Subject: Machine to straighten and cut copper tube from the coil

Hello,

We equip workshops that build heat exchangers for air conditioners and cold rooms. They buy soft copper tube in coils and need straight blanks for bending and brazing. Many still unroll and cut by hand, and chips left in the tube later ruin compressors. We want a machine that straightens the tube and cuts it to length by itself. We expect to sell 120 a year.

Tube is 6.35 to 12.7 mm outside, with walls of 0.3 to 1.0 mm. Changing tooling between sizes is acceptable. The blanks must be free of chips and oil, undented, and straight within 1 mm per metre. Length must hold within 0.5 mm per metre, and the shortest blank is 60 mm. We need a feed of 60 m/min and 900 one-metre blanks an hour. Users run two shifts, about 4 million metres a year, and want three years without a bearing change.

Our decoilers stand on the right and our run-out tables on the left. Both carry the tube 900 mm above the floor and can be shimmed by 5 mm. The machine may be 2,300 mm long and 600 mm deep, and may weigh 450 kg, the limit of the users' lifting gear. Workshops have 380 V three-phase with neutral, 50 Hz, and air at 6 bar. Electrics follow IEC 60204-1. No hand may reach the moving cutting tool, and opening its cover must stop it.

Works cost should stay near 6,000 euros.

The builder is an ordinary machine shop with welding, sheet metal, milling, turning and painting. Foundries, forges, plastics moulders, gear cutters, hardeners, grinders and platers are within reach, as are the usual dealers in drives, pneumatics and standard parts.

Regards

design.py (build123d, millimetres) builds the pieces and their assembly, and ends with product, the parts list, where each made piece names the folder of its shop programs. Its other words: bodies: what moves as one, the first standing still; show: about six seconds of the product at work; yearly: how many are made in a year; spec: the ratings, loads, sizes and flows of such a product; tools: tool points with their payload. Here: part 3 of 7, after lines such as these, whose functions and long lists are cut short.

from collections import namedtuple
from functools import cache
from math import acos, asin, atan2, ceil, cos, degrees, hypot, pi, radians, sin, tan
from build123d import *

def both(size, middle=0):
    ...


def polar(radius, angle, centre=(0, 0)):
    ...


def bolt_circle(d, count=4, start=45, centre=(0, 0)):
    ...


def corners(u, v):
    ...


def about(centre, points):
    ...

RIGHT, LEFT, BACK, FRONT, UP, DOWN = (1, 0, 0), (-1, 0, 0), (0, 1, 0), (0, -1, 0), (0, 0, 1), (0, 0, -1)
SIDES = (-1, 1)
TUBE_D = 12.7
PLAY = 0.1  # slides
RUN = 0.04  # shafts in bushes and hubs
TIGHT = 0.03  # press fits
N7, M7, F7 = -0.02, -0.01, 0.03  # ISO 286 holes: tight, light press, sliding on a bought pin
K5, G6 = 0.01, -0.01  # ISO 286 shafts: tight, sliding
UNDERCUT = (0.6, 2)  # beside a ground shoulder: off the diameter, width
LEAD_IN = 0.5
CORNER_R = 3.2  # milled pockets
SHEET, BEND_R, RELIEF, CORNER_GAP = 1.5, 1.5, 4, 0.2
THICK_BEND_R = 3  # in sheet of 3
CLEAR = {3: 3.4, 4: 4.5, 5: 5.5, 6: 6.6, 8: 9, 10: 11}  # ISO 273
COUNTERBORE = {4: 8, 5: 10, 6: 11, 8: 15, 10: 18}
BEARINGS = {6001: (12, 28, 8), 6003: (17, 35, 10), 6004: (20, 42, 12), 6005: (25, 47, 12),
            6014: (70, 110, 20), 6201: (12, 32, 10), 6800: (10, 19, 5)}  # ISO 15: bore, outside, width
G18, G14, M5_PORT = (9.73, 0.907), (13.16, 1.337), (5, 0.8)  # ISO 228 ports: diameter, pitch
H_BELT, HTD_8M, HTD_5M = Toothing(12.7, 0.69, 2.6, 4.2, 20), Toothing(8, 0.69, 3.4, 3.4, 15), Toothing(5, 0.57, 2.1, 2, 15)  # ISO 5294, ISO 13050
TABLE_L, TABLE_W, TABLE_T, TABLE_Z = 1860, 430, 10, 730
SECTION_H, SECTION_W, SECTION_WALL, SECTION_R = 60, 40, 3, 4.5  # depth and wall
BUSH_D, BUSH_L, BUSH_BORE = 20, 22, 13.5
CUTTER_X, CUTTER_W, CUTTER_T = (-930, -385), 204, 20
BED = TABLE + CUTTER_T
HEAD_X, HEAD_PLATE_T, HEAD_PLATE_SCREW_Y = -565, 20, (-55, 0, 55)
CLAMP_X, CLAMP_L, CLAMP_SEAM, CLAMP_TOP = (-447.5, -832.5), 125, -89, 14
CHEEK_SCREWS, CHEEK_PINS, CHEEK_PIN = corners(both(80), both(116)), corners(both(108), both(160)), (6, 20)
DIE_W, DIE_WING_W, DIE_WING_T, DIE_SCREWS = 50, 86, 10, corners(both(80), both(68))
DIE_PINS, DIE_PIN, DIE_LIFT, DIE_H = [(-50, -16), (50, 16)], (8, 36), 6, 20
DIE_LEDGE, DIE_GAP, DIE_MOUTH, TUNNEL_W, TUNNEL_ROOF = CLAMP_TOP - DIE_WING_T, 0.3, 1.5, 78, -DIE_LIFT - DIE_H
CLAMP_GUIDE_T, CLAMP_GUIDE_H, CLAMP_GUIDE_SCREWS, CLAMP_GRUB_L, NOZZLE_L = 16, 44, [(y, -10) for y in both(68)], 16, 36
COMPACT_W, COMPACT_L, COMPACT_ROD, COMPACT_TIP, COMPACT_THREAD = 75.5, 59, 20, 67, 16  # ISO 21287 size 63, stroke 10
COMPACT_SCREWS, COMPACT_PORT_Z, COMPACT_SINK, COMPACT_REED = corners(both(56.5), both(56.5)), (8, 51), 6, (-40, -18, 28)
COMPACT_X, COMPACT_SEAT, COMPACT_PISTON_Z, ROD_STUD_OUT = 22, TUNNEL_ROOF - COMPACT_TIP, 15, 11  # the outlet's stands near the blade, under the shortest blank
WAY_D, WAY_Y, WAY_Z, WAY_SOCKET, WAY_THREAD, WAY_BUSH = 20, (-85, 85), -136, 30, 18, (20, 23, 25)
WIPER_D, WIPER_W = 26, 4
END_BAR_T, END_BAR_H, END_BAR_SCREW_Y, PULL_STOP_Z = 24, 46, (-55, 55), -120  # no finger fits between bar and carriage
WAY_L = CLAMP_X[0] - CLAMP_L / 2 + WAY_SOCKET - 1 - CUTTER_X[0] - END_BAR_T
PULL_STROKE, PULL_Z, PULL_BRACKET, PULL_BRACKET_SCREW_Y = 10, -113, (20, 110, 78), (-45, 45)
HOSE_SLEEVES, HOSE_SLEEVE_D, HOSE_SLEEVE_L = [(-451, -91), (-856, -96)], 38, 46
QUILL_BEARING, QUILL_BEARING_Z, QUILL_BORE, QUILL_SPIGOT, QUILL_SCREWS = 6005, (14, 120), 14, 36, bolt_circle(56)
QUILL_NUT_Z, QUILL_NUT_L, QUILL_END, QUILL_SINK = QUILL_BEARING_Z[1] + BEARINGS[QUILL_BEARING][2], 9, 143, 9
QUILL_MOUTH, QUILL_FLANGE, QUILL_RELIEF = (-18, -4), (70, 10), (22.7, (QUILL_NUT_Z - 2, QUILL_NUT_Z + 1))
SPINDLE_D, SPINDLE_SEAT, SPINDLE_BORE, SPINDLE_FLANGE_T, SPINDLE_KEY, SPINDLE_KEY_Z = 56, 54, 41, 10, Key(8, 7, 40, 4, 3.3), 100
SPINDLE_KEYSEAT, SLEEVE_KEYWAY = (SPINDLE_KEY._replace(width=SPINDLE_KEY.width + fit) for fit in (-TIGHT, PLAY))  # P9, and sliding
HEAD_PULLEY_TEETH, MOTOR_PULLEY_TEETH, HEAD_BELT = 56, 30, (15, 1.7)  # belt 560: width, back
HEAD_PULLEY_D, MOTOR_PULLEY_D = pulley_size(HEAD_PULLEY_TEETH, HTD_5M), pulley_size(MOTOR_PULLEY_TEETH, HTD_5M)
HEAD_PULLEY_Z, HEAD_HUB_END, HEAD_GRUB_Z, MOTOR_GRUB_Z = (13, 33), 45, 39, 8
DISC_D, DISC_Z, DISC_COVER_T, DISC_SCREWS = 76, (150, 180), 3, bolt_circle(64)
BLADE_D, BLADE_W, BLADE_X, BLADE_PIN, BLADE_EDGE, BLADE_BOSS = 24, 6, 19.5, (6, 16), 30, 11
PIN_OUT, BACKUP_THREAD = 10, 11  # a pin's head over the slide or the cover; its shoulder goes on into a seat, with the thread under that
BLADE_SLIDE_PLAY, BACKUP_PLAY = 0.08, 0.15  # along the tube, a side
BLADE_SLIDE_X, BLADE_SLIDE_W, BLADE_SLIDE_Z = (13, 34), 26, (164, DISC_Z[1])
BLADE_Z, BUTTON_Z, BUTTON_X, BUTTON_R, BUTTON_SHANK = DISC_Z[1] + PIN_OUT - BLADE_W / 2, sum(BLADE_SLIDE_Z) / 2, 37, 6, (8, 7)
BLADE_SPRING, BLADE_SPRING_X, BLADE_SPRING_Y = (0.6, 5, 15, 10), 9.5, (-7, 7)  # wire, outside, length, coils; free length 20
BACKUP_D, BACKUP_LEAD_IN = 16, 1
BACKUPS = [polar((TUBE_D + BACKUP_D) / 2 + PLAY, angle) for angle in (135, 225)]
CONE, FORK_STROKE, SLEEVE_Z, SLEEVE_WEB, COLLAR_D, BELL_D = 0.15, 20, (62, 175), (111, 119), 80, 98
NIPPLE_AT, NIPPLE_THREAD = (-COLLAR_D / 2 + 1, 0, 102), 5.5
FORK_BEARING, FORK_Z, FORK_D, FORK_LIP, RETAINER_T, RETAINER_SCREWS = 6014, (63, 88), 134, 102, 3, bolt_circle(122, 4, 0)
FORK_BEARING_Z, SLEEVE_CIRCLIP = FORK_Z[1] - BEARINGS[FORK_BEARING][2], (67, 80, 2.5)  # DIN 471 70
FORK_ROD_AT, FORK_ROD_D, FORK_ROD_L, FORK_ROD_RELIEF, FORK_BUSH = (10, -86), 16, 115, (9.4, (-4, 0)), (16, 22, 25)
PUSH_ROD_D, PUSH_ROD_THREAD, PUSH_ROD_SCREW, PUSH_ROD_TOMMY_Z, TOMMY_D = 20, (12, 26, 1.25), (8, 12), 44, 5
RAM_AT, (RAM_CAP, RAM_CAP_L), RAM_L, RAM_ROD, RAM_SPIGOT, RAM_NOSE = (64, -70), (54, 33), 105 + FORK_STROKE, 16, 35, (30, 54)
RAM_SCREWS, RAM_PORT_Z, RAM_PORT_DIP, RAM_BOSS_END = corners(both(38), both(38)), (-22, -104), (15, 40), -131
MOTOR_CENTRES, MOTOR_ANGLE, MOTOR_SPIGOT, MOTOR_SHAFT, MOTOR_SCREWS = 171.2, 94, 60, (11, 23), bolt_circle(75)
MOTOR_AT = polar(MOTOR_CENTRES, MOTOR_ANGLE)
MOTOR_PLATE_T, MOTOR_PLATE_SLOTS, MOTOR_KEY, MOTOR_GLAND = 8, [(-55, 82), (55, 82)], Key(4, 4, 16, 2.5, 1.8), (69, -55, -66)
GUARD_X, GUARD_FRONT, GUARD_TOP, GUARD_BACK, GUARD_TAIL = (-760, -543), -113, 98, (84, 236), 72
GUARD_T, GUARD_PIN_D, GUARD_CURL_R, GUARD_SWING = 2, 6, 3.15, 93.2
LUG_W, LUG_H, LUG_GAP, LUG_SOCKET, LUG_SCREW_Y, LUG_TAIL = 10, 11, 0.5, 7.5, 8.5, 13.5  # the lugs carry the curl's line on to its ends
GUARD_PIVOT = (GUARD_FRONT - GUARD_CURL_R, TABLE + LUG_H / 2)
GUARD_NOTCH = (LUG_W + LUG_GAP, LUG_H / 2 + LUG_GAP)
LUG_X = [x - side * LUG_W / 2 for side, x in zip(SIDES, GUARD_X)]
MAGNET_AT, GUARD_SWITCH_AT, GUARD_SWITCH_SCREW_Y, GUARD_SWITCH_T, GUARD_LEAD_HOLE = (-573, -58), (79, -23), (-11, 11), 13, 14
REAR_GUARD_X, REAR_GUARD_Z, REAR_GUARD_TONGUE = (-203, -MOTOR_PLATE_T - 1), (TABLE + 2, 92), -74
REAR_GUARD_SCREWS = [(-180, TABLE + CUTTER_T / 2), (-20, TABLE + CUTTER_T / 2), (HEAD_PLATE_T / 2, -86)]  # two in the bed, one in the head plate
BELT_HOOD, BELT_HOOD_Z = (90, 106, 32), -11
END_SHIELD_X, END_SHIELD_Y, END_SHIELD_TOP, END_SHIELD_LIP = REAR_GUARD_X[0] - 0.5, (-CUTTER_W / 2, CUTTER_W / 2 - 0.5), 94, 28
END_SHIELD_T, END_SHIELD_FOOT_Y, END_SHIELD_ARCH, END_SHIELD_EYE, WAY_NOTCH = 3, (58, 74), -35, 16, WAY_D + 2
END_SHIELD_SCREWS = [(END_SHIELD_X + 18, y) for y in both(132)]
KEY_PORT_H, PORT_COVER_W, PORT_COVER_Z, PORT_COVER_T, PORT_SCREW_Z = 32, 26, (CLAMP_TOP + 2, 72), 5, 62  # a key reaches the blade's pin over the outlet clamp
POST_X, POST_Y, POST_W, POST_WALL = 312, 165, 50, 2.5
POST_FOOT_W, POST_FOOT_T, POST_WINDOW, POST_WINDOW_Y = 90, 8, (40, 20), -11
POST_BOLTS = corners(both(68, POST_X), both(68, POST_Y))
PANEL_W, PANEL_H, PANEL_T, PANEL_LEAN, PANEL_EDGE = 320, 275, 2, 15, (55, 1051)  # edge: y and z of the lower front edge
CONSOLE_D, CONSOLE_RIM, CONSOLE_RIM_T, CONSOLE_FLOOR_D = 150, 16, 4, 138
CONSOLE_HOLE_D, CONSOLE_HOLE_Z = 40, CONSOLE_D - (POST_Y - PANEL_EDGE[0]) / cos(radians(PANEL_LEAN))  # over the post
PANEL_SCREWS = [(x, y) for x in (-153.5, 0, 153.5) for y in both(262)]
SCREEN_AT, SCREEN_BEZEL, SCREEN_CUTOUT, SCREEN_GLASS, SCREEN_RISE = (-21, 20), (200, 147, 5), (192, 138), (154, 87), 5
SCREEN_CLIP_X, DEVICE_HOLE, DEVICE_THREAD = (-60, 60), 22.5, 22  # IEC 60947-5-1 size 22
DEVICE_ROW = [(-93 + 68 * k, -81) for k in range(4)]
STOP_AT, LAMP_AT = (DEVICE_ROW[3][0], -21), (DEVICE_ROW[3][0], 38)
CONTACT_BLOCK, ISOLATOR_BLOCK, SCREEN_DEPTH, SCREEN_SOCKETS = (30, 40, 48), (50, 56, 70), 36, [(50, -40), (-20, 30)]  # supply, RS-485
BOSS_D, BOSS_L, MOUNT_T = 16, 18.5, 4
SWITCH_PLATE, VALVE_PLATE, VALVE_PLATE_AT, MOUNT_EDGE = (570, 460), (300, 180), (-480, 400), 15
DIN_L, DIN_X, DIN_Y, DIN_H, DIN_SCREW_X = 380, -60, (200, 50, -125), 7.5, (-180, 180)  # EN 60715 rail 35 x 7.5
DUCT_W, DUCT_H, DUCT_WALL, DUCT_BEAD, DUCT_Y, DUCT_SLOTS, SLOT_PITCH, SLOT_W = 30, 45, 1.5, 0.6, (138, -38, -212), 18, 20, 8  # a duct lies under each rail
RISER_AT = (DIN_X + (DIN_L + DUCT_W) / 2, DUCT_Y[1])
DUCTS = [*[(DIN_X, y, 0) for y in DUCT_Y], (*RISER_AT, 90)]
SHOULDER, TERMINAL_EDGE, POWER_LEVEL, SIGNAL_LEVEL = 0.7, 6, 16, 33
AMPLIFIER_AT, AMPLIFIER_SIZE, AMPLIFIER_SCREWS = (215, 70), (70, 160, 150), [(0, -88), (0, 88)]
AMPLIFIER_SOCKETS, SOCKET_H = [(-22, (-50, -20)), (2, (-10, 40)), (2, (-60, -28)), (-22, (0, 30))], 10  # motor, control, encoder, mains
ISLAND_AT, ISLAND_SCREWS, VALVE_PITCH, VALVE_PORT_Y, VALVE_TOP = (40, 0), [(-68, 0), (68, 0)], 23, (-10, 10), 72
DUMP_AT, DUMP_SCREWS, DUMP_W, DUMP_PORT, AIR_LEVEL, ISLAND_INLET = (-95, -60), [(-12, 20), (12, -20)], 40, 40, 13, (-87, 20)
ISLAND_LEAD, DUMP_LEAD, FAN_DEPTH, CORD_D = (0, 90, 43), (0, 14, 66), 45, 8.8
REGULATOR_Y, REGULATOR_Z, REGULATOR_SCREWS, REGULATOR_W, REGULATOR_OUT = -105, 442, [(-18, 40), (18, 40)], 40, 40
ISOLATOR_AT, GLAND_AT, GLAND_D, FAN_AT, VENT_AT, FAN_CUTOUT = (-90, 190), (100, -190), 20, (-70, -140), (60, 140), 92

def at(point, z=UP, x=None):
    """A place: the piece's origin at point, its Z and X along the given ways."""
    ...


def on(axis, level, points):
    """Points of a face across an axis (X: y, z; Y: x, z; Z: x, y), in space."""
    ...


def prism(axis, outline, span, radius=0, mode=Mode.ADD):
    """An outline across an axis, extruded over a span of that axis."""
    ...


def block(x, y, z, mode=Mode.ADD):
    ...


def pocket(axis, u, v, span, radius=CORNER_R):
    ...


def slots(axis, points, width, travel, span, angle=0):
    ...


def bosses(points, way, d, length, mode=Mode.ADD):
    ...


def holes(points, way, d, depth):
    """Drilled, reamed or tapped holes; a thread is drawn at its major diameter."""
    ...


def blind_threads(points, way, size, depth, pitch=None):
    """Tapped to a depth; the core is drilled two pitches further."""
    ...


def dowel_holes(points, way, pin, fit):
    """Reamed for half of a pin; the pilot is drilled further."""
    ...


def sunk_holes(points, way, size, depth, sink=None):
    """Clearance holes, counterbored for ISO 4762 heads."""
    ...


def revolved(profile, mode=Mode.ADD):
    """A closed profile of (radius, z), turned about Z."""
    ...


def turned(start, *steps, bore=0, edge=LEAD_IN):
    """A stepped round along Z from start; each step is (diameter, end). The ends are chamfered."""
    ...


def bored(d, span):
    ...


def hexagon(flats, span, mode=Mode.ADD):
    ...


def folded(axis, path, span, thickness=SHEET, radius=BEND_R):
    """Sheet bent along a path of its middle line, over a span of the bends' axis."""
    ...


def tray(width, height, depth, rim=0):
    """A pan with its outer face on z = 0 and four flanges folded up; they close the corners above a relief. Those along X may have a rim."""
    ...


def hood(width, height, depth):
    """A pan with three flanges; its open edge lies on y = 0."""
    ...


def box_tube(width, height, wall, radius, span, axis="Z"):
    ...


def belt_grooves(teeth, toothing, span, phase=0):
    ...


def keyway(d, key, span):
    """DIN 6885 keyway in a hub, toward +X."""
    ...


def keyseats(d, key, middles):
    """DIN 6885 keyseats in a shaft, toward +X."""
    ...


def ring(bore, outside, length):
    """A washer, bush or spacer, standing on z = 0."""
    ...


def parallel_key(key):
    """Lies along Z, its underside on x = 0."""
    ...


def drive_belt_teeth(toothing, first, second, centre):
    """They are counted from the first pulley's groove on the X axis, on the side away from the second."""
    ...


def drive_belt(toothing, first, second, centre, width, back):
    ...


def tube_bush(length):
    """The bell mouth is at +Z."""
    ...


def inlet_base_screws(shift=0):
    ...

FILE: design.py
def clamp_base(bottom, cylinder):
    block(both(CLAMP_L), both(CUTTER_W), (bottom, CLAMP_SEAM))
    block(both(CLAMP_L), both(TUNNEL_W), (COMPACT_SEAT, CLAMP_SEAM), Mode.SUBTRACT)
    sunk_holes(on("Z", BED, CHEEK_SCREWS), UP, 10, CLAMP_SEAM - BED, 18)
    blind_threads([(cylinder + x, y, COMPACT_SEAT) for x, y in COMPACT_SCREWS], DOWN, 6, 10)
    dowel_holes(on("Z", CLAMP_SEAM, CHEEK_PINS), DOWN, CHEEK_PIN, N7)


def make_inlet_base():
    with BuildPart() as part:
        clamp_base(BED, COMPACT_X)
        holes([(-CLAMP_L / 2, y, WAY_Z) for y in WAY_Y], RIGHT, WAY_D, WAY_SOCKET)
        blind_threads(on("Z", BED, inlet_base_screws()), UP, 10, 20)
    return part.part


def make_pull_carriage():
    with BuildPart() as part:
        clamp_base(BED + 1, -COMPACT_X)
        holes([(-CLAMP_L / 2, y, WAY_Z) for y in WAY_Y], RIGHT, WAY_BUSH[1], CLAMP_L)
        holes([(x, y, WAY_Z) for x in (-CLAMP_L / 2, CLAMP_L / 2 - WIPER_W) for y in WAY_Y], RIGHT, WIPER_D, WIPER_W)
        blind_threads([(-CLAMP_L / 2, 0, PULL_Z)], RIGHT, 10, 15)
    return part.part


@cache
def make_clamp_cheek():
    tunnel, roof, outside, ledge = TUNNEL_W / 2, TUNNEL_ROOF, CUTTER_W / 2, DIE_LEDGE
    with BuildPart() as part:
        prism("X", [(tunnel, CLAMP_SEAM), (outside, CLAMP_SEAM), (outside, CLAMP_TOP), (DIE_WING_W / 2, CLAMP_TOP), (DIE_WING_W / 2, ledge),
                    (DIE_W / 2, ledge), (DIE_W / 2, roof), (tunnel, roof)], both(CLAMP_L))
        blind_threads([(x, y, CLAMP_SEAM) for x, y in CHEEK_SCREWS if y > 0], UP, 10, 20)
        dowel_holes([(x, y, CLAMP_SEAM) for x, y in CHEEK_PINS if y > 0], UP, CHEEK_PIN, F7)
        blind_threads([(x, y, ledge) for x, y in DIE_SCREWS if y > 0], DOWN, 6, 15)
        for side in SIDES:
            blind_threads([(side * CLAMP_L / 2, *CLAMP_GUIDE_SCREWS[1])], (-side, 0, 0), 6, 13)
    return part.part


@cache
def make_clamp_guide():
    """Holds a bush on the clamp's outer face, x = 0."""
    with BuildPart() as part:
        block((0, CLAMP_GUIDE_T), both(DIE_WING_W), (CLAMP_TOP - CLAMP_GUIDE_H, CLAMP_TOP))
        holes([(0, 0, 0)], RIGHT, BUSH_D, CLAMP_GUIDE_T)
        holes([(CLAMP_GUIDE_T / 2, 0, 0)], UP, 4, CLAMP_TOP)
        sunk_holes(on("X", CLAMP_GUIDE_T, CLAMP_GUIDE_SCREWS), LEFT, 6, CLAMP_GUIDE_T)
    return part.part


def make_inlet_nozzle():
    return tube_bush(NOZZLE_L)


@cache
def make_upper_die():
    """Its groove holds the tube on the head's axis."""
    face, ledge = DIE_GAP, DIE_LEDGE
    with BuildPart() as part:
        block(both(CLAMP_L), both(DIE_W - PLAY), (face, ledge))
        block(both(CLAMP_L), both(DIE_WING_W - 1), (ledge, CLAMP_TOP))
        holes([(-CLAMP_L / 2, 0, 0)], RIGHT, TUBE_D, CLAMP_L)
        die_mouths(0)
        sunk_holes(on("Z", CLAMP_TOP, DIE_SCREWS), DOWN, 6, DIE_WING_T, 6)
        holes(on("Z", face, DIE_PINS), UP, DIE_PIN[0] + N7, CLAMP_TOP)
    return part.part


def die_mouths(height):
    """Lead-ins for the tube's end."""
    with Locations(*[at((side * CLAMP_L / 2, 0, height), (-side, 0, 0)) for side in SIDES]):
        Cone(TUBE_D / 2 + DIE_MOUTH, TUBE_D / 2 - DIE_MOUTH, 2 * DIE_MOUTH, align=(Align.CENTER, Align.CENTER, Align.MIN), mode=Mode.SUBTRACT)


@cache
def make_lower_die():
    groove = DIE_GAP - DIE_LIFT
    with BuildPart() as part:
        block(both(CLAMP_L), both(DIE_W - 4 * PLAY), (-DIE_LIFT - DIE_H, -DIE_LIFT))
        holes([(-CLAMP_L / 2, 0, groove)], RIGHT, TUBE_D, CLAMP_L)
        die_mouths(groove)
        holes(on("Z", -DIE_LIFT, DIE_PINS), DOWN, DIE_PIN[0] + F7, DIE_H)
        holes([(COMPACT_X, 0, -DIE_LIFT)], DOWN, 10, DIE_H)
    return part.part


@cache
def make_compact_cylinder():
    """Stands on z = 0; the ports are toward +X, the reed switch is toward -X."""
    with BuildPart() as part:
        prism("Z", corners(both(COMPACT_W), both(COMPACT_W)), (0, COMPACT_L), 6)
        block((COMPACT_REED[0], 0), both(5, COMPACT_REED[1]), (8, 32))
        bored(COMPACT_ROD + PLAY, (COMPACT_PISTON_Z, COMPACT_L))
        sunk_holes(on("Z", COMPACT_L, COMPACT_SCREWS), DOWN, 6, COMPACT_L, COMPACT_SINK)
        holes([(COMPACT_W / 2, 0, z) for z in COMPACT_PORT_Z], LEFT, G18[0], 8.5)
    return part.part


@cache
def make_compact_rod():
    with BuildPart() as part:
        turned(COMPACT_PISTON_Z, (COMPACT_ROD, COMPACT_TIP))
        holes([(0, 0, COMPACT_TIP)], DOWN, 10, COMPACT_THREAD)
    return part.part


@cache
def make_pull_shaft():
    with BuildPart() as part:
        turned(0, (WAY_D - RUN / 2, WAY_L))
        blind_threads([(0, 0, 0)], UP, 8, WAY_THREAD)
    return part.part


@cache
def make_wiper():
    """Its lip lies at z = 0."""
    shaft, seat = (WAY_D - RUN / 2) / 2, WIPER_D / 2 + PLAY
    with BuildPart() as part:
        revolved([(shaft, 0), (shaft + 0.6, 0), (shaft + 1.8, 2), (shaft + 1.8, 0), (seat, 0), (seat, WIPER_W), (shaft + 1, WIPER_W), (shaft + 1, 2.4)])
    return part.part


def make_end_bar():
    with BuildPart() as part:
        block((0, END_BAR_T), both(CUTTER_W), (BED, BED + END_BAR_H))
        sunk_holes([(0, y, WAY_Z) for y in WAY_Y], RIGHT, 8, END_BAR_T)
        holes([(END_BAR_T / 2, y, BED) for y in END_BAR_SCREW_Y], UP, CLEAR[8], END_BAR_H)
        holes([(0, 0, PULL_STOP_Z)], RIGHT, 8, END_BAR_T)
    return part.part


def make_pull_bracket():
    """Its origin is on the cylinder's axis."""
    thickness, width, height = PULL_BRACKET
    with BuildPart() as part:
        block((0, thickness), both(width), (BED - PULL_Z, BED - PULL_Z + height))
        holes(on("X", 0, COMPACT_SCREWS), RIGHT, 6, thickness)
        holes([(thickness / 2, y, BED - PULL_Z) for y in PULL_BRACKET_SCREW_Y], UP, CLEAR[8], height)
    return part.part


def make_hose_sleeve():
    return ring(HOSE_SLEEVE_D - 6, HOSE_SLEEVE_D + 1, HOSE_SLEEVE_L)


# ---------------------------------------------------------------- Orbital head

def make_head_plate():
    switch = about(GUARD_SWITCH_AT, [(0, y) for y in GUARD_SWITCH_SCREW_Y])
    with BuildPart() as part:
        block((BED, GUARD_TOP - GUARD_T), both(CUTTER_W), (-HEAD_PLATE_T, 0))
        for d, points in ((QUILL_SPIGOT, [(0, 0)]), (RAM_SPIGOT, [RAM_AT]), (WAY_D, [(WAY_Z, y) for y in WAY_Y]),
                          (CLEAR[6], about(RAM_AT, RAM_SCREWS)),  # ISO mounting 40
                          (8, MOTOR_PLATE_SLOTS), (4, switch), (12, [FORK_ROD_AT]), (GUARD_LEAD_HOLE, [GUARD_SWITCH_AT])):
            holes(on("Z", 0, points), DOWN, d, HEAD_PLATE_T)
        sunk_holes(on("Z", -HEAD_PLATE_T, QUILL_SCREWS), UP, 6, HEAD_PLATE_T, QUILL_SINK)
        blind_threads([(BED, y, -HEAD_PLATE_T / 2) for y in HEAD_PLATE_SCREW_Y], RIGHT, 10, 20)
        blind_threads([(z, CUTTER_W / 2, -x) for x, z in REAR_GUARD_SCREWS[2:]], FRONT, 5, 11)
    return part.part


def make_quill():
    (mouth, throat), seat, (neck, relief) = QUILL_MOUTH, BEARINGS[QUILL_BEARING][0], QUILL_RELIEF
    with BuildPart() as part:
        turned(mouth, (QUILL_SPIGOT - RUN / 2, 0), QUILL_FLANGE, (31, QUILL_BEARING_Z[0]), (seat - UNDERCUT[0], QUILL_BEARING_Z[0] + UNDERCUT[1]),
               (seat + G6, relief[0]), (neck, relief[1]), (seat, QUILL_END), bore=QUILL_BORE, edge=1)  # KM 5 thread at the end
        revolved([(0, mouth), (QUILL_BORE / 2 + 5, mouth), (QUILL_BORE / 2, throat), (0, throat)], Mode.SUBTRACT)
        holes(on("Z", 0, QUILL_SCREWS), UP, 6, QUILL_FLANGE[1])
    return part.part


def make_quill_spacer():
    bore, _, width = BEARINGS[QUILL_BEARING]
    return ring(bore + PLAY, 30, QUILL_BEARING_Z[1] - QUILL_BEARING_Z[0] - width)


def make_quill_nut():
    with BuildPart() as part:
        turned(0, (32, 1.5), (38, QUILL_NUT_L), bore=BEARINGS[QUILL_BEARING][0])
        with PolarLocations(19, 4):
            Box(4, 5, 2 * QUILL_NUT_L, mode=Mode.SUBTRACT)
    return part.part


def make_spindle():
    (_, seat, width), tail = BEARINGS[QUILL_BEARING], HEAD_PULLEY_Z[0] - 1
    with BuildPart() as part:
        turned(tail, (SPINDLE_SEAT - RUN, HEAD_HUB_END), (SPINDLE_D - 1.5 * RUN, DISC_Z[0] - SPINDLE_FLANGE_T), (DISC_D, DISC_Z[0]), bore=SPINDLE_BORE)
        bored(seat + N7, (tail, QUILL_BEARING_Z[0] + width))  # housing seats 6005
        bored(seat + N7, (QUILL_BEARING_Z[1], DISC_Z[0]))
        keyseats(SPINDLE_D, SPINDLE_KEYSEAT, [SPINDLE_KEY_Z])
        holes(on("Z", DISC_Z[0], DISC_SCREWS), DOWN, 5, SPINDLE_FLANGE_T)
    return part.part


def make_head_pulley():
    with BuildPart() as part:
        turned(HEAD_PULLEY_Z[0], (HEAD_PULLEY_D, HEAD_PULLEY_Z[1]), (78, HEAD_HUB_END), bore=SPINDLE_SEAT, edge=0)
        belt_grooves(HEAD_PULLEY_TEETH, HTD_5M, HEAD_PULLEY_Z)
        for way in (RIGHT, BACK):
            holes([(0, 0, HEAD_GRUB_Z)], way, 6, HEAD_PULLEY_D / 2)
    return part.part


def sleeve_cone():
    """The cone that presses the blade's button: radius and z at its throat and its mouth."""
    return [(BUTTON_X + BUTTON_R * hypot(1, CONE) + (z - BUTTON_Z) * CONE, z) for z in (BUTTON_Z - FORK_STROKE - 3, SLEEVE_Z[1])]


def make_push_sleeve():
    (tail, end), (groove, _, clip), (throat, mouth), seat = SLEEVE_Z, SLEEVE_CIRCLIP, sleeve_cone(), BEARINGS[FORK_BEARING][0]
    with BuildPart() as part:
        turned(tail, (seat + K5, FORK_BEARING_Z - clip - 1.5 * PLAY), (groove, FORK_BEARING_Z), (seat + K5, FORK_Z[1] - UNDERCUT[1]),
               (seat - UNDERCUT[0], FORK_Z[1]), (COLLAR_D, SLEEVE_WEB[0]), (BELL_D, end), bore=SPINDLE_D)
        revolved([(0, SLEEVE_WEB[1]), (throat[0], SLEEVE_WEB[1]), throat, mouth, (0, end)], Mode.SUBTRACT)
        keyway(SPINDLE_D, SLEEVE_KEYWAY, (tail, SLEEVE_WEB[1]))
        holes([NIPPLE_AT], LEFT, COUNTERBORE[5], 2)
        holes([NIPPLE_AT], RIGHT, 6, COLLAR_D / 4)
    return part.part


def make_grease_nipple():
    with BuildPart() as part:
        turned(-NIPPLE_THREAD, (6, 3), (4.5, 6), (6.5, 10), edge=1)
        hexagon(7, (0, 3))
    return part.part


def make_fork():
    ear = 17
    with BuildPart() as part:
        with BuildSketch(Plane.XY.offset(FORK_Z[0])) as outline:
            Circle(FORK_D / 2)
            for a, b in (((0, 0), RAM_AT), ((0, 0), FORK_ROD_AT), (RAM_AT, FORK_ROD_AT)):
                SlotCenterPoint(((a[0] + b[0]) / 2, (a[1] + b[1]) / 2), b, 2 * ear)
            Polygon((0, 0), FORK_ROD_AT, RAM_AT, align=None)
            fillet(outline.vertices().filter_by(lambda v: v.Y < 0 and abs(hypot(v.X, v.Y) - FORK_D / 2) < PLAY), 10)
        extrude(amount=FORK_Z[1] - FORK_Z[0])
        bored(FORK_LIP, FORK_Z)
        bored(BEARINGS[FORK_BEARING][1], (FORK_BEARING_Z, FORK_Z[1]))  # housing seat 6014
        for d, points in ((CLEAR[8], [RAM_AT]), (FORK_BUSH[1], [FORK_ROD_AT])):
            holes(on("Z", FORK_Z[0], points), UP, d, FORK_Z[1] - FORK_Z[0])
        blind_threads(on("Z", FORK_Z[1], RETAINER_SCREWS), DOWN, 5, 12)
    return part.part


def make_fork_retainer():
    with BuildPart() as part:
        turned(0, (FORK_D, RETAINER_T), bore=FORK_LIP, edge=0)
        holes(on("Z", 0, RETAINER_SCREWS), UP, CLEAR[5], RETAINER_T)
    return part.part


def make_fork_rod():
    with BuildPart() as part:
        turned(1 - HEAD_PLATE_T, (12, FORK_ROD_RELIEF[1][0]), (FORK_ROD_RELIEF[0], 0), (FORK_ROD_D - RUN, FORK_ROD_L), edge=1)
        holes([(-FORK_ROD_D / 2, 0, 20)], RIGHT, TOMMY_D, FORK_ROD_D)  # for a tommy bar
    return part.part


def make_push_rod():
    """With its screw out the fork slides away from it, and a new belt passes between them."""
    start = RAM_NOSE[0] - HEAD_PLATE_T
    with BuildPart() as part:
        turned(start, (PUSH_ROD_D, FORK_Z[0]))
        blind_threads([(0, 0, start)], UP, *PUSH_ROD_THREAD)  # rod end M12 x 1.25
        blind_threads([(0, 0, FORK_Z[0])], DOWN, *PUSH_ROD_SCREW)
        holes([(-PUSH_ROD_D / 2, 0, PUSH_ROD_TOMMY_Z)], RIGHT, TOMMY_D, PUSH_ROD_D)  # for a tommy bar
    return part.part


def make_cutter_disc():
    pins, seat = on("Z", DISC_Z[1], BACKUPS), BLADE_PIN[1] - PIN_OUT - DISC_COVER_T
    with BuildPart() as part:
        turned(DISC_Z[0] - 4, (BEARINGS[QUILL_BEARING][1] - RUN, DISC_Z[0]), (DISC_D, DISC_Z[1]), bore=QUILL_BORE)
        pocket("Z", (BLADE_SPRING_X, DISC_D), both(BLADE_SLIDE_W), BLADE_SLIDE_Z)
        holes(on("Z", DISC_Z[0], DISC_SCREWS), UP, CLEAR[5], DISC_Z[1] - DISC_Z[0])
        holes(pins, DOWN, BLADE_PIN[0], seat)  # for ISO 7379 shoulders
        blind_threads(pins, DOWN, 5, seat + BACKUP_THREAD)
    return part.part


def make_disc_cover():
    travel = CONE * FORK_STROKE
    with BuildPart() as part:
        turned(0, (DISC_D, DISC_COVER_T), bore=QUILL_BORE, edge=0)
        slots("Z", [(BLADE_X - travel / 2, 0)], BLADE_BOSS + 0.6, travel, (0, DISC_COVER_T))
        holes(on("Z", 0, DISC_SCREWS), UP, CLEAR[5], DISC_COVER_T)
        holes(on("Z", 0, BACKUPS), UP, CLEAR[BLADE_PIN[0]], DISC_COVER_T)
    return part.part


def make_blade_slide():
    (back, front), (inner, outer), boss = BLADE_SLIDE_Z, BLADE_SLIDE_X, BLADE_Z - BLADE_W / 2
    with BuildPart() as part:
        prism("Z", corners(BLADE_SLIDE_X, both(BLADE_SLIDE_W - PLAY)), (back + BLADE_SLIDE_PLAY, front - BLADE_SLIDE_PLAY), CORNER_R)
        bosses([(BLADE_X, 0, BUTTON_Z)], UP, BLADE_BOSS, boss - BUTTON_Z)
        holes([(BLADE_X, 0, back)], UP, 5, boss - back)
        holes([(BLADE_X, 0, front + PIN_OUT)], DOWN, *BLADE_PIN)
        holes([(outer, 0, BUTTON_Z)], LEFT, BUTTON_SHANK[0], BUTTON_SHANK[1] + 1)
        holes([(BLADE_SPRING_X, y, BUTTON_Z) for y in BLADE_SPRING_Y], RIGHT, BLADE_SPRING[1] + 0.4, BLADE_SPRING[2])
    return part.part


def make_blade_button():
    """The dome's centre is the origin."""
    seat = BLADE_SLIDE_X[1] - BUTTON_X
    with BuildPart() as part:
        turned(seat - BUTTON_SHANK[1], (BUTTON_SHANK[0] + TIGHT, seat), (2 * BUTTON_R, 0), edge=0)
        Sphere(BUTTON_R, 0, 90, align=(Align.CENTER, Align.CENTER, Align.MIN))
        chamfer(part.edges().group_by(Axis.Z)[0], LEAD_IN)
    return part.part


def blade_side():
    """Radius and z from the bore to the cutting edge."""
    bore, hub, web, land, rim = BLADE_PIN[0] / 2 + RUN / 2, 6, 1.3, 0.03, BLADE_D / 2
    return [(bore, BLADE_W / 2 - RUN), (hub, BLADE_W / 2 - RUN), (hub, web), (rim - (web - land) / tan(radians(BLADE_EDGE / 2)), web), (rim, land)]


def make_blade():
    half = blade_side()
    with BuildPart() as part:
        revolved(half + [(r, -z) for r, z in reversed(half)])
    return part.part


@cache
def make_backup_roller():
    with BuildPart() as part:
        turned(BACKUP_PLAY, (BACKUP_D, PIN_OUT - BACKUP_PLAY), bore=BLADE_PIN[0] + RUN, edge=BACKUP_LEAD_IN)
    return part.part


def make_feed_cylinder():
    """Its mounting face is z = 0; the ports are toward -Y."""
    with BuildPart() as part:
        turned(RAM_BOSS_END, (RAM_SPIGOT, -RAM_L), (45, 0), (RAM_SPIGOT - RUN, 4))
        for span in ((-RAM_CAP_L, 0), (-RAM_L, RAM_CAP_L - RAM_L)):
            prism("Z", corners(both(RAM_CAP), both(RAM_CAP)), span, 3)
        bosses(on("Z", 0, RAM_SCREWS), DOWN, 6, RAM_L)  # tie rods
        bored(RAM_ROD + PLAY, (RAM_BOSS_END, 4))
        holes(on("Z", 0, RAM_SCREWS), DOWN, 6, 16)
        holes(on("Z", -RAM_L, RAM_SCREWS), UP, 6, 16)
        holes([(0, -RAM_CAP / 2, z) for z in RAM_PORT_Z], BACK, G14[0], 12.5)
        holes([(14, -RAM_CAP / 2, z) for z in RAM_PORT_Z], BACK, 5, 2)  # cushion needles
    return part.part

def make_feed_cylinder_rod():
    """A through rod; the nut on its tail sets the stroke, and so the depth of the score."""
    stop = RAM_BOSS_END - FORK_STROKE
    with BuildPart() as part:
        turned(stop - 56, (12, stop - 38), (29, stop), (RAM_ROD, RAM_NOSE[0]), (12, RAM_NOSE[1]))
        hexagon(19, (stop - 45, stop - 38))
        holes(on("Z", stop - 38, bolt_circle(32, 10)), UP, 5, 34)
    return part.part


def make_feed_cylinder_switch():
    with BuildPart() as part:
        turned(-4, (46.6, 4), edge=0)
        block((20, 32), both(11), (-22, 6))
        bored(45, (-22, 6))
    return part.part


def make_motor_plate():
    outline = [(-70, 62), (89, 62), (89, 140), (40, 236), (-70, 236)]
    with BuildPart() as part:
        prism("Z", outline, (0, MOTOR_PLATE_T), 6)
        holes([(*MOTOR_AT, 0)], UP, MOTOR_SPIGOT, MOTOR_PLATE_T)  # IEC 63 B14
        holes(on("Z", 0, about(MOTOR_AT, MOTOR_SCREWS)), UP, CLEAR[5], MOTOR_PLATE_T)
        slots("Z", MOTOR_PLATE_SLOTS, CLEAR[8], 10, (0, MOTOR_PLATE_T), 90)
    return part.part


def make_motor_case():
    """Its flange face is z = 0; the terminal box is toward +X."""
    ribs, cowl, box = (-128, -30), -194, (-103, -40)
    with BuildPart() as part:
        turned(cowl, (124, ribs[0]), (102, ribs[1]), (112, -16), (76, -8), (90, 0), (MOTOR_SPIGOT - RUN, 2.5), edge=0)
        fillet(part.edges().group_by(Axis.Z)[0], 14)
        with BuildSketch(Plane.XY.offset(ribs[0])):
            with PolarLocations(55, 24):
                Rectangle(12, 3)
        extrude(amount=ribs[1] - ribs[0])
        prism("X", corners(both(62), (box[0] + 2, box[1] - 2)), (40, 81), 5)
        prism("X", corners(both(66), box), (81, 89), 6)
        bosses([MOTOR_GLAND], BACK, 21, 25)
        holes([MOTOR_GLAND], BACK, 9, 10)
        with Locations(*[(x, y, cowl) for x in range(-40, 41, 10) for y in range(-40, 41, 10) if 15 < hypot(x, y) < 42]):
            Box(7.5, 7.5, 4, mode=Mode.SUBTRACT)  # fan grille
        holes(on("Z", 0, MOTOR_SCREWS), DOWN, 5, 8)
        bored(MOTOR_SHAFT[0] + 1 + PLAY, (-60, 2.5))
    return part.part


def make_motor_shaft():
    d, length = MOTOR_SHAFT
    with BuildPart() as part:
        turned(-60, (d + 1, 0), (d, length))
        with Locations((d / 2 - MOTOR_KEY.depth, 0, length / 2 + 1)):
            add(parallel_key(MOTOR_KEY))
    return part.part


def make_motor_pulley():
    (back, front), hub = HEAD_PULLEY_Z, 3
    with BuildPart() as part:
        turned(hub, (30, back), (52, back + 1.5), (MOTOR_PULLEY_D, front - 1.5), (52, front), bore=MOTOR_SHAFT[0])
        belt_grooves(MOTOR_PULLEY_TEETH, HTD_5M, (back + 1.5, front - 1.5))
        keyway(MOTOR_SHAFT[0], MOTOR_KEY, (hub, front))
        holes([(0, 0, MOTOR_GRUB_Z)], BACK, 4, 15)
    return part.part


def make_head_belt():
    return drive_belt(HTD_5M, HEAD_PULLEY_D, MOTOR_PULLEY_D, MOTOR_AT, *HEAD_BELT)


def motor_phase():
    """The turn that puts the motor's pulley in mesh with the belt."""
    tooth = max((place.position for place in drive_belt_teeth(HTD_5M, HEAD_PULLEY_D, MOTOR_PULLEY_D, MOTOR_AT)), key=abs)
    return degrees(atan2(tooth.Y - MOTOR_AT[1], tooth.X - MOTOR_AT[0])) % (360 / MOTOR_PULLEY_TEETH)


# ---------------------------------------------------------------- Cutter guard

def make_cutter_guard():
    """Its origin is on the hinge's axis, at its left edge."""
    width, front, top = GUARD_X[1] - GUARD_X[0], GUARD_CURL_R + GUARD_T / 2, GUARD_TOP - GUARD_PIVOT[1]
    (near, far), (notch, clear) = (y - GUARD_PIVOT[0] for y in GUARD_BACK), GUARD_NOTCH
    with BuildPart() as part:
        folded("X", [(front, 0), (front, top - GUARD_T / 2), (far, top - GUARD_T / 2)], (0, width), GUARD_T)
        with BuildSketch(Plane.YZ):  # the curl
            Circle(GUARD_CURL_R + GUARD_T)
            Circle(GUARD_CURL_R, mode=Mode.SUBTRACT)
            Rectangle(2 * front, 2 * front, align=Align.MIN, mode=Mode.SUBTRACT)
        extrude(amount=width)
        for end in (0, width):
            block(both(2 * notch, end), both(2 * clear), both(2 * clear), Mode.SUBTRACT)
        prism("Z", [(0, near), (width - GUARD_TAIL, far), (0, far)], (top - GUARD_T, top), mode=Mode.SUBTRACT)
        holes([(MAGNET_AT[0] - GUARD_X[0], MAGNET_AT[1] - GUARD_PIVOT[0], top)], DOWN, CLEAR[6], GUARD_T)
    return part.part


def make_rear_guard():
    """The belt leaves through a notch, under its hood."""
    (left, right), (bottom, top), (width, _, depth) = REAR_GUARD_X, REAR_GUARD_Z, BELT_HOOD
    through = (CUTTER_W / 2, CUTTER_W / 2 + GUARD_T)
    with BuildPart() as part:
        prism("Y", [(left, bottom), (HEAD_PLATE_T, bottom), (HEAD_PLATE_T, REAR_GUARD_TONGUE), (right, REAR_GUARD_TONGUE), (right, top), (left, top)], through, 3)
        pocket("Y", (right - depth + SHEET, HEAD_PLATE_T), both(width - 2 * SHEET, BELT_HOOD_Z), through)
        holes(on("Y", through[0], REAR_GUARD_SCREWS), BACK, CLEAR[5], GUARD_T)
    return part.part


def make_belt_hood():
    with BuildPart() as part:
        hood(*BELT_HOOD)
    return part.part


def end_shield_gaps():
    """Open from below, as span and height: for the pull cylinder, beside its feet, and for the two shafts."""
    (inner, outer), (front, back), over = END_SHIELD_FOOT_Y, END_SHIELD_Y, WAY_Z + WAY_NOTCH / 2
    return [((-inner, inner), END_SHIELD_ARCH), ((front, -outer), BED + END_SHIELD_T + THICK_BEND_R + 1), (both(WAY_NOTCH, WAY_Y[0]), over), ((outer, back), over)]


def make_end_shield():
    """Closes the head's room toward the outlet clamp; its lip lies under the cutter guard."""
    half = END_SHIELD_T / 2
    web, lip, foot, top = END_SHIELD_X + half, END_SHIELD_X + END_SHIELD_LIP, BED + half, END_SHIELD_TOP - half
    with BuildPart() as part:
        folded("Y", [(lip, foot), (web, foot), (web, top), (lip, top)], END_SHIELD_Y, END_SHIELD_T, THICK_BEND_R)
        for span, height in end_shield_gaps():
            block((END_SHIELD_X, lip), span, (BED, height), Mode.SUBTRACT)
        slots("X", [(0, KEY_PORT_H / 2)], END_SHIELD_EYE, KEY_PORT_H, both(END_SHIELD_T, web), 90)
        holes([(END_SHIELD_X, 0, PORT_SCREW_Z)], RIGHT, CLEAR[5], END_SHIELD_T)
        holes(on("Z", BED, END_SHIELD_SCREWS), UP, CLEAR[5], END_SHIELD_T)
    return part.part


def make_port_cover():
    """Hangs on one screw, which is reached under the open guard, and swings aside."""
    with BuildPart() as part:
        prism("X", corners(both(PORT_COVER_W), PORT_COVER_Z), (END_SHIELD_X - PORT_COVER_T, END_SHIELD_X), 4)
        holes([(END_SHIELD_X, 0, PORT_SCREW_Z)], LEFT, 5, PORT_COVER_T)
    return part.part


def make_guard_pin():
    start, end = both(LUG_X[1] - LUG_X[0] - LUG_W + 2 * (LUG_SOCKET - PLAY))
    with BuildPart() as part:
        turned(start, (GUARD_PIN_D, end))
    return part.part


@cache
def make_guard_lug():
    """The pin's socket is blind, and opens toward the guard."""
    with BuildPart() as part:
        block(both(LUG_W), (0, LUG_TAIL), both(LUG_H))
        bosses([(-LUG_W / 2, 0, 0)], RIGHT, LUG_H, LUG_W)
        holes([(-LUG_W / 2, 0, 0)], RIGHT, GUARD_PIN_D + PLAY, LUG_SOCKET)
        holes([(0, LUG_SCREW_Y, -LUG_H / 2)], UP, 5, LUG_H)
    return part.part


def make_guard_magnet():
    with BuildPart() as part:
        prism("Z", corners(both(13), (-8, 46)), (-7, 0), 2)
        bored(6, (-7, 0))
    return part.part


def make_guard_switch():
    with BuildPart() as part:
        prism("Z", corners(both(14), both(36)), (0, GUARD_SWITCH_T), 2)
        holes([(0, y, 0) for y in GUARD_SWITCH_SCREW_Y], UP, CLEAR[4], GUARD_SWITCH_T)
    return part.part


# ---------------------------------------------------------------- Console

def make_post_foot():
    with BuildPart() as part:
        prism("Z", corners(both(POST_FOOT_W), both(POST_FOOT_W)), (0, POST_FOOT_T), 3)
        holes([(x - POST_X, y - POST_Y, 0) for x, y in POST_BOLTS], UP, CLEAR[8], POST_FOOT_T)
        pocket("Z", both(POST_WINDOW[0]), both(POST_WINDOW[1], POST_WINDOW_Y), (0, POST_FOOT_T), 6)
    return part.part


def make_console_post():
    slope = tan(radians(PANEL_LEAN))
    length = PANEL_EDGE[1] - (POST_Y - PANEL_EDGE[0]) * slope - TABLE_Z - POST_FOOT_T
    with BuildPart() as part:
        box_tube(POST_W, POST_W, POST_WALL, SECTION_R, (0, length + POST_W))
        split(bisect_by=Plane((0, 0, length), z_dir=(0, slope, 1)), keep=Keep.BOTTOM)
    return part.part


def make_console_box():
    """Its back is z = 0."""
    with BuildPart() as part:
        tray(PANEL_W, PANEL_H, CONSOLE_D - PANEL_T - CONSOLE_RIM_T)
        holes([(0, -PANEL_H / 2, CONSOLE_HOLE_Z)], BACK, CONSOLE_HOLE_D, SHEET)
    return part.part


def make_console_floor():
    """Spreads the post's moment to the box's walls; Y runs forward from the box's back."""
    with BuildPart() as part:
        prism("Z", corners(both(PANEL_W - 2 * (SHEET + CORNER_GAP)), (SHEET + BEND_R, CONSOLE_FLOOR_D)), (-CONSOLE_RIM_T, 0), 3)
        holes([(0, CONSOLE_HOLE_Z, 0)], DOWN, CONSOLE_HOLE_D, CONSOLE_RIM_T)
    return part.part


def make_console_rim():
    with BuildPart() as part:
        prism("Z", corners(both(PANEL_W), both(PANEL_H)), (0, CONSOLE_RIM_T), 2)
        pocket("Z", both(PANEL_W - 2 * CONSOLE_RIM), both(PANEL_H - 2 * CONSOLE_RIM), (0, CONSOLE_RIM_T))
        holes(on("Z", 0, PANEL_SCREWS), UP, 4, CONSOLE_RIM_T)
    return part.part


def make_console_panel():
    with BuildPart() as part:
        prism("Z", corners(both(PANEL_W), both(PANEL_H)), (-PANEL_T, 0), 2)
        pocket("Z", *map(both, SCREEN_CUTOUT, SCREEN_AT), (-PANEL_T, 0), 1)
        holes(on("Z", 0, [*DEVICE_ROW, STOP_AT, LAMP_AT]), DOWN, DEVICE_HOLE, PANEL_T)  # six holes of 22.5
        holes(on("Z", 0, PANEL_SCREWS), DOWN, CLEAR[4], PANEL_T)
    return part.part


def make_screen_case():
    width, height, proud = SCREEN_BEZEL
    with BuildPart() as part:
        prism("Z", corners(both(width), both(height)), (0, proud), 3)
        chamfer(part.edges().group_by(Axis.Z)[-1], 1.5)
        prism("Z", corners(both(SCREEN_CUTOUT[0] - 1), both(SCREEN_CUTOUT[1] - 1)), (-SCREEN_DEPTH, 0), 2)
        for x, y in SCREEN_SOCKETS:
            block(both(14, x), both(12, y), (-SCREEN_DEPTH - SOCKET_H, -SCREEN_DEPTH))
        block(both(SCREEN_GLASS[0]), both(SCREEN_GLASS[1], SCREEN_RISE), (proud - 2.5, proud), Mode.SUBTRACT)
        holes([(width / 2 - 10, SCREEN_RISE, proud)], DOWN, 3, 1)  # power lamp
        for x in SCREEN_CLIP_X:
            for side in SIDES:
                block(both(10, x), both(7, side * SCREEN_CUTOUT[1] / 2), (-16, -10), Mode.SUBTRACT)
    return part.part


def make_screen_glass():
    with BuildPart() as part:
        block(*map(both, SCREEN_GLASS), (0, 1.5))
    return part.part


@cache
def make_screen_clip():
    with BuildPart() as part:
        prism("X", [(-3.5, -16), (8, -16), (8, -PANEL_T), (-0.5, -PANEL_T), (-0.5, -10), (-3.5, -10)], both(10))
    return part.part


@cache
def device_head(bezel, height):
    """The fixed part of a 22 mm operator; the panel's face is z = 0."""
    with BuildPart() as part:
        turned(-14, (DEVICE_THREAD, 0), (bezel, height), edge=1)
        bored(14, (-10, height))
        bored(24, (2, height))
    return part.part


@cache
def make_button_cap():
    with BuildPart() as part:
        turned(-6, (14 - PLAY, 6), (24 - 2 * PLAY, 13), edge=1)
    return part.part


def make_stop_mushroom():
    with BuildPart() as part:
        turned(-6, (14 - PLAY, 6), (24 - 2 * PLAY, 24), (39, 37), edge=0)
        fillet(part.edges().group_by(Axis.Z)[-1], 7)
    return part.part


@cache
def selector_knob(length):
    with BuildPart() as part:
        turned(-10, (14 - PLAY, 2), (24 - 2 * PLAY, 13))
        prism("Z", corners(both(7), both(length)), (13, 25), 2.5)
    return part.part


def make_lamp():
    with BuildPart() as part:
        turned(-14, (DEVICE_THREAD, 0), (29, 18), edge=0)
        fillet(part.edges().group_by(Axis.Z)[-1], 5)
    return part.part


@cache
def contact_block(width, height, depth):
    """Screws onto an operator from behind the panel, whose back is z = 0."""
    with BuildPart() as part:
        turned(-14, (29, 0), bore=DEVICE_THREAD)
        prism("Z", corners(both(width), both(height)), (-depth, -14), 2)
        holes(on("Z", -depth, corners(both(width / 2), both(height - 12))), UP, 6, 3)
    return part.part


# ---------------------------------------------------------------- Switchgear and valves

def mount_holes(size):
    return corners(*[both(side - 2 * MOUNT_EDGE) for side in size])


def mounting_plate(size, *tappings):
    with BuildPart() as part:
        prism("Z", corners(*map(both, size)), (-MOUNT_T, 0), 3)
        for d, points in ((CLEAR[6], mount_holes(size)), *tappings):
            holes(on("Z", 0, points), DOWN, d, MOUNT_T)
    return part.part


def make_switchgear_plate():
    rails = [(DIN_X + x, y) for y in DIN_Y for x in DIN_SCREW_X]
    ducts = [polar(x, angle, centre) for *centre, angle in DUCTS for x in DIN_SCREW_X]
    return mounting_plate(SWITCH_PLATE, (4, rails + ducts + about(AMPLIFIER_AT, AMPLIFIER_SCREWS)))


def make_valve_plate():
    return mounting_plate(VALVE_PLATE, (4, about(ISLAND_AT, ISLAND_SCREWS) + about(DUMP_AT, DUMP_SCREWS)))


@cache
def make_plate_boss():
    with BuildPart() as part:
        turned(0, (BOSS_D, BOSS_L), bore=6)
    return part.part


@cache
def make_din_rail():
    half = [(13.5, 0), (13.5, DIN_H - 1), (17.5, DIN_H - 1), (17.5, DIN_H), (12.5, DIN_H), (12.5, 1)]
    with BuildPart() as part:
        prism("X", half + [(-y, z) for y, z in reversed(half)], both(DIN_L))
        holes([(x, 0, 0) for x in DIN_SCREW_X], UP, CLEAR[4], 1)
    return part.part


@cache
def make_wiring_duct():
    with BuildPart() as part:
        block(both(DIN_L), both(DUCT_W), (0, DUCT_H))
        block(both(DIN_L), both(DUCT_W - 2 * DUCT_WALL), (DUCT_WALL, DUCT_H - DUCT_WALL), Mode.SUBTRACT)
        block(both(DIN_L), both(DUCT_W - 2 * (DUCT_WALL + DUCT_BEAD)), (DUCT_WALL, DUCT_H), Mode.SUBTRACT)
        with Locations((0, 0, DUCT_H)), GridLocations(SLOT_PITCH, 0, DUCT_SLOTS, 1):
            Box(SLOT_W, DUCT_W, 2 * (DUCT_H - 10), mode=Mode.SUBTRACT)
        holes([(x, 0, 0) for x in DIN_SCREW_X], UP, CLEAR[4], DUCT_WALL)
    return part.part


def make_riser_duct():
    """Its fingers are broken out where the other ducts join it."""
    with BuildPart() as part:
        add(make_wiring_duct())
        for y in DUCT_Y:
            block(both(DUCT_W, y - RISER_AT[1]), (0, DUCT_W), (DUCT_WALL, DUCT_H), Mode.SUBTRACT)
    return part.part


@cache
def make_duct_cover():
    inner = DUCT_W / 2 - DUCT_WALL
    half = [(DUCT_W / 2, DUCT_WALL), (DUCT_W / 2, 0), (inner - DUCT_BEAD, 0), (inner - DUCT_BEAD, -DUCT_WALL), (inner - PLAY, -DUCT_WALL), (inner - 1.6, -5), (inner - 1.6, 0)]
    with BuildPart() as part:
        prism("X", half + [(-y, z) for y, z in reversed(half)], both(DIN_L))
    return part.part


def rail_place(device):
    return SWITCHGEAR * Pos(device.x, DIN_Y[device.rail], DIN_H)


def on_rail(device):
    return rail_place(device) * rail_device(*device[2:])


def pole_row(width, poles):
    return [(k - (poles - 1) / 2) * width / poles for k in range(poles)]


@cache
def rail_device(width, height, depth, poles):
    """Clips over the rail's flanges, whose face is z = 0. Wires enter above and below; their screws lie in the shoulders."""
    shoulder, nose = SHOULDER * depth, min(22.5, height / 4)
    half = [(17.6, 0), (17.6, -1.05), (17, -1.05), (17.6, -3.5), (height / 2, -3.5), (height / 2, shoulder), (nose, shoulder), (nose, depth)]
    with BuildPart() as part:
        prism("X", half + [(-y, z) for y, z in reversed(half)], both(width))
        with Locations(*[(x, side * (height / 2 - TERMINAL_EDGE), shoulder) for x in pole_row(width, poles) for side in SIDES]):
            Box(min(7, 0.65 * width / poles), 6, 8, mode=Mode.SUBTRACT)
    return part.part


def make_servo_drive():
    width, height, depth = AMPLIFIER_SIZE
    with BuildPart() as part:
        block(both(width), both(height + 30), (0, 3))
        block(both(width), both(height), (3, depth))
        with Locations((width / 2, 0, depth / 2)), Locations(*[(0, 0, 12 * k) for k in range(-5, 6)]):
            Box(30, height, 7, mode=Mode.SUBTRACT)  # cooling fins
        for x, y in AMPLIFIER_SOCKETS:
            block(both(14, x), y, (depth, depth + SOCKET_H))
        holes(on("Z", 0, AMPLIFIER_SCREWS), UP, CLEAR[4], 3)
    return part.part


def make_valve_island():
    """Five 5/2 valves on a manifold; the last one serves the pinch cylinder."""
    length, width, base = 150, 60, 2 * AIR_LEVEL
    with BuildPart() as part:
        block(both(length), both(width), (0, base))
        for k in range(5):
            x = (k - 2) * VALVE_PITCH
            ports = [(x, y, VALVE_TOP) for y in VALVE_PORT_Y]
            block(both(VALVE_PITCH - 1, x), (-38, 78), (base, VALVE_TOP - 12))
            bosses(ports, DOWN, 14, 12)
            holes(ports, DOWN, 4 if k == 4 else 8, 12)
        block(both(5 * VALVE_PITCH - 1), (78, ISLAND_LEAD[1]), (base, VALVE_TOP - 12))  # the coils' common wiring
        bosses([(length / 2, y, AIR_LEVEL) for y in (-19, 19)], RIGHT, 14, 22)  # silencers
        bosses([(*ISLAND_INLET, AIR_LEVEL)], RIGHT, 14, 12)
        holes([(*ISLAND_INLET, AIR_LEVEL)], RIGHT, 8, 12)
        holes(on("Z", 0, ISLAND_SCREWS), UP, CLEAR[4], base)
    return part.part


def make_dump_valve():
    """Air comes in below and leaves above."""
    with BuildPart() as part:
        block(both(DUMP_W), both(56), (0, 2 * AIR_LEVEL))
        block(both(24), both(28), (2 * AIR_LEVEL, 80))
        for side in SIDES:
            bosses([(0, side * DUMP_PORT, AIR_LEVEL)], (0, -side, 0), 14, 12)
            holes([(0, side * DUMP_PORT, AIR_LEVEL)], (0, -side, 0), 8, 12)
        holes(on("Z", 0, DUMP_SCREWS), UP, CLEAR[4], 2 * AIR_LEVEL)
    return part.part


def make_filter_regulator():
    """Its bracket lies on z = 0; Y is up. Air comes in at -X, through a slide shut-off and a coupler plug."""
    half, centre = REGULATOR_W / 2, (0, 0, REGULATOR_OUT)
    with BuildPart() as part:
        block(both(50), (12, 50), (0, 5))
        block(both(REGULATOR_W), (12, half), (0, REGULATOR_OUT))
        prism("Y", corners(both(REGULATOR_W), both(REGULATOR_W, REGULATOR_OUT)), both(REGULATOR_W), 4)
        for way, d, length in ((BACK, 28, 70), (FRONT, 36, 115), (FRONT, 10, 130), (LEFT, 22, 60), (LEFT, 12, 85)):
            bosses([centre], way, d, length)  # knob, bowl, drain, shut-off, plug
        holes([(half, 0, REGULATOR_OUT)], LEFT, G14[0], 12.5)
        holes([(half, 0, REGULATOR_OUT)], LEFT, 7, half + 85)
        holes([(0, 0, REGULATOR_OUT + half)], DOWN, G18[0], 8.5)
        holes(on("Z", 0, REGULATOR_SCREWS), UP, 5, 5)
    return part.part


def make_pressure_gauge():
    with BuildPart() as part:
        turned(-6, (G18[0], 0), (14, 2), (40, 26), edge=1)
        bored(34, (24, 26))
    return part.part


@cache
def filter_unit(depth):
    """A louvred filter that snaps into a square cut-out; the deep one holds a fan."""
    size = FAN_CUTOUT - 0.2
    with BuildPart() as part:
        prism("Z", corners(both(116), both(116)), (0, 9), 5)
        block(both(size), both(size), (-depth, 0))
        for side in SIDES:
            prism("Y", [(side * size / 2, -SHEET), (side * (size / 2 + 0.7), -SHEET), (side * size / 2, -SHEET - 4)], both(20))
        block(both(size - 3), both(size - 3), (-10, 0), Mode.SUBTRACT)
        bored(76, (-depth, 0))
        with GridLocations(0, 11, 1, 7):
            Box(80, 5, 18, mode=Mode.SUBTRACT)
    return part.part


def make_supply_gland():
    with BuildPart() as part:
        turned(-9, (GLAND_D, 6), (25, 26), bore=CORD_D, edge=1)
        hexagon(24, (0, 4))
        bored(CORD_D, (0, 4))
    return part.part


def make_gland_nut():
    with BuildPart() as part:
        hexagon(26, (0, 6))
        bored(GLAND_D, (0, 6))
    return part.part
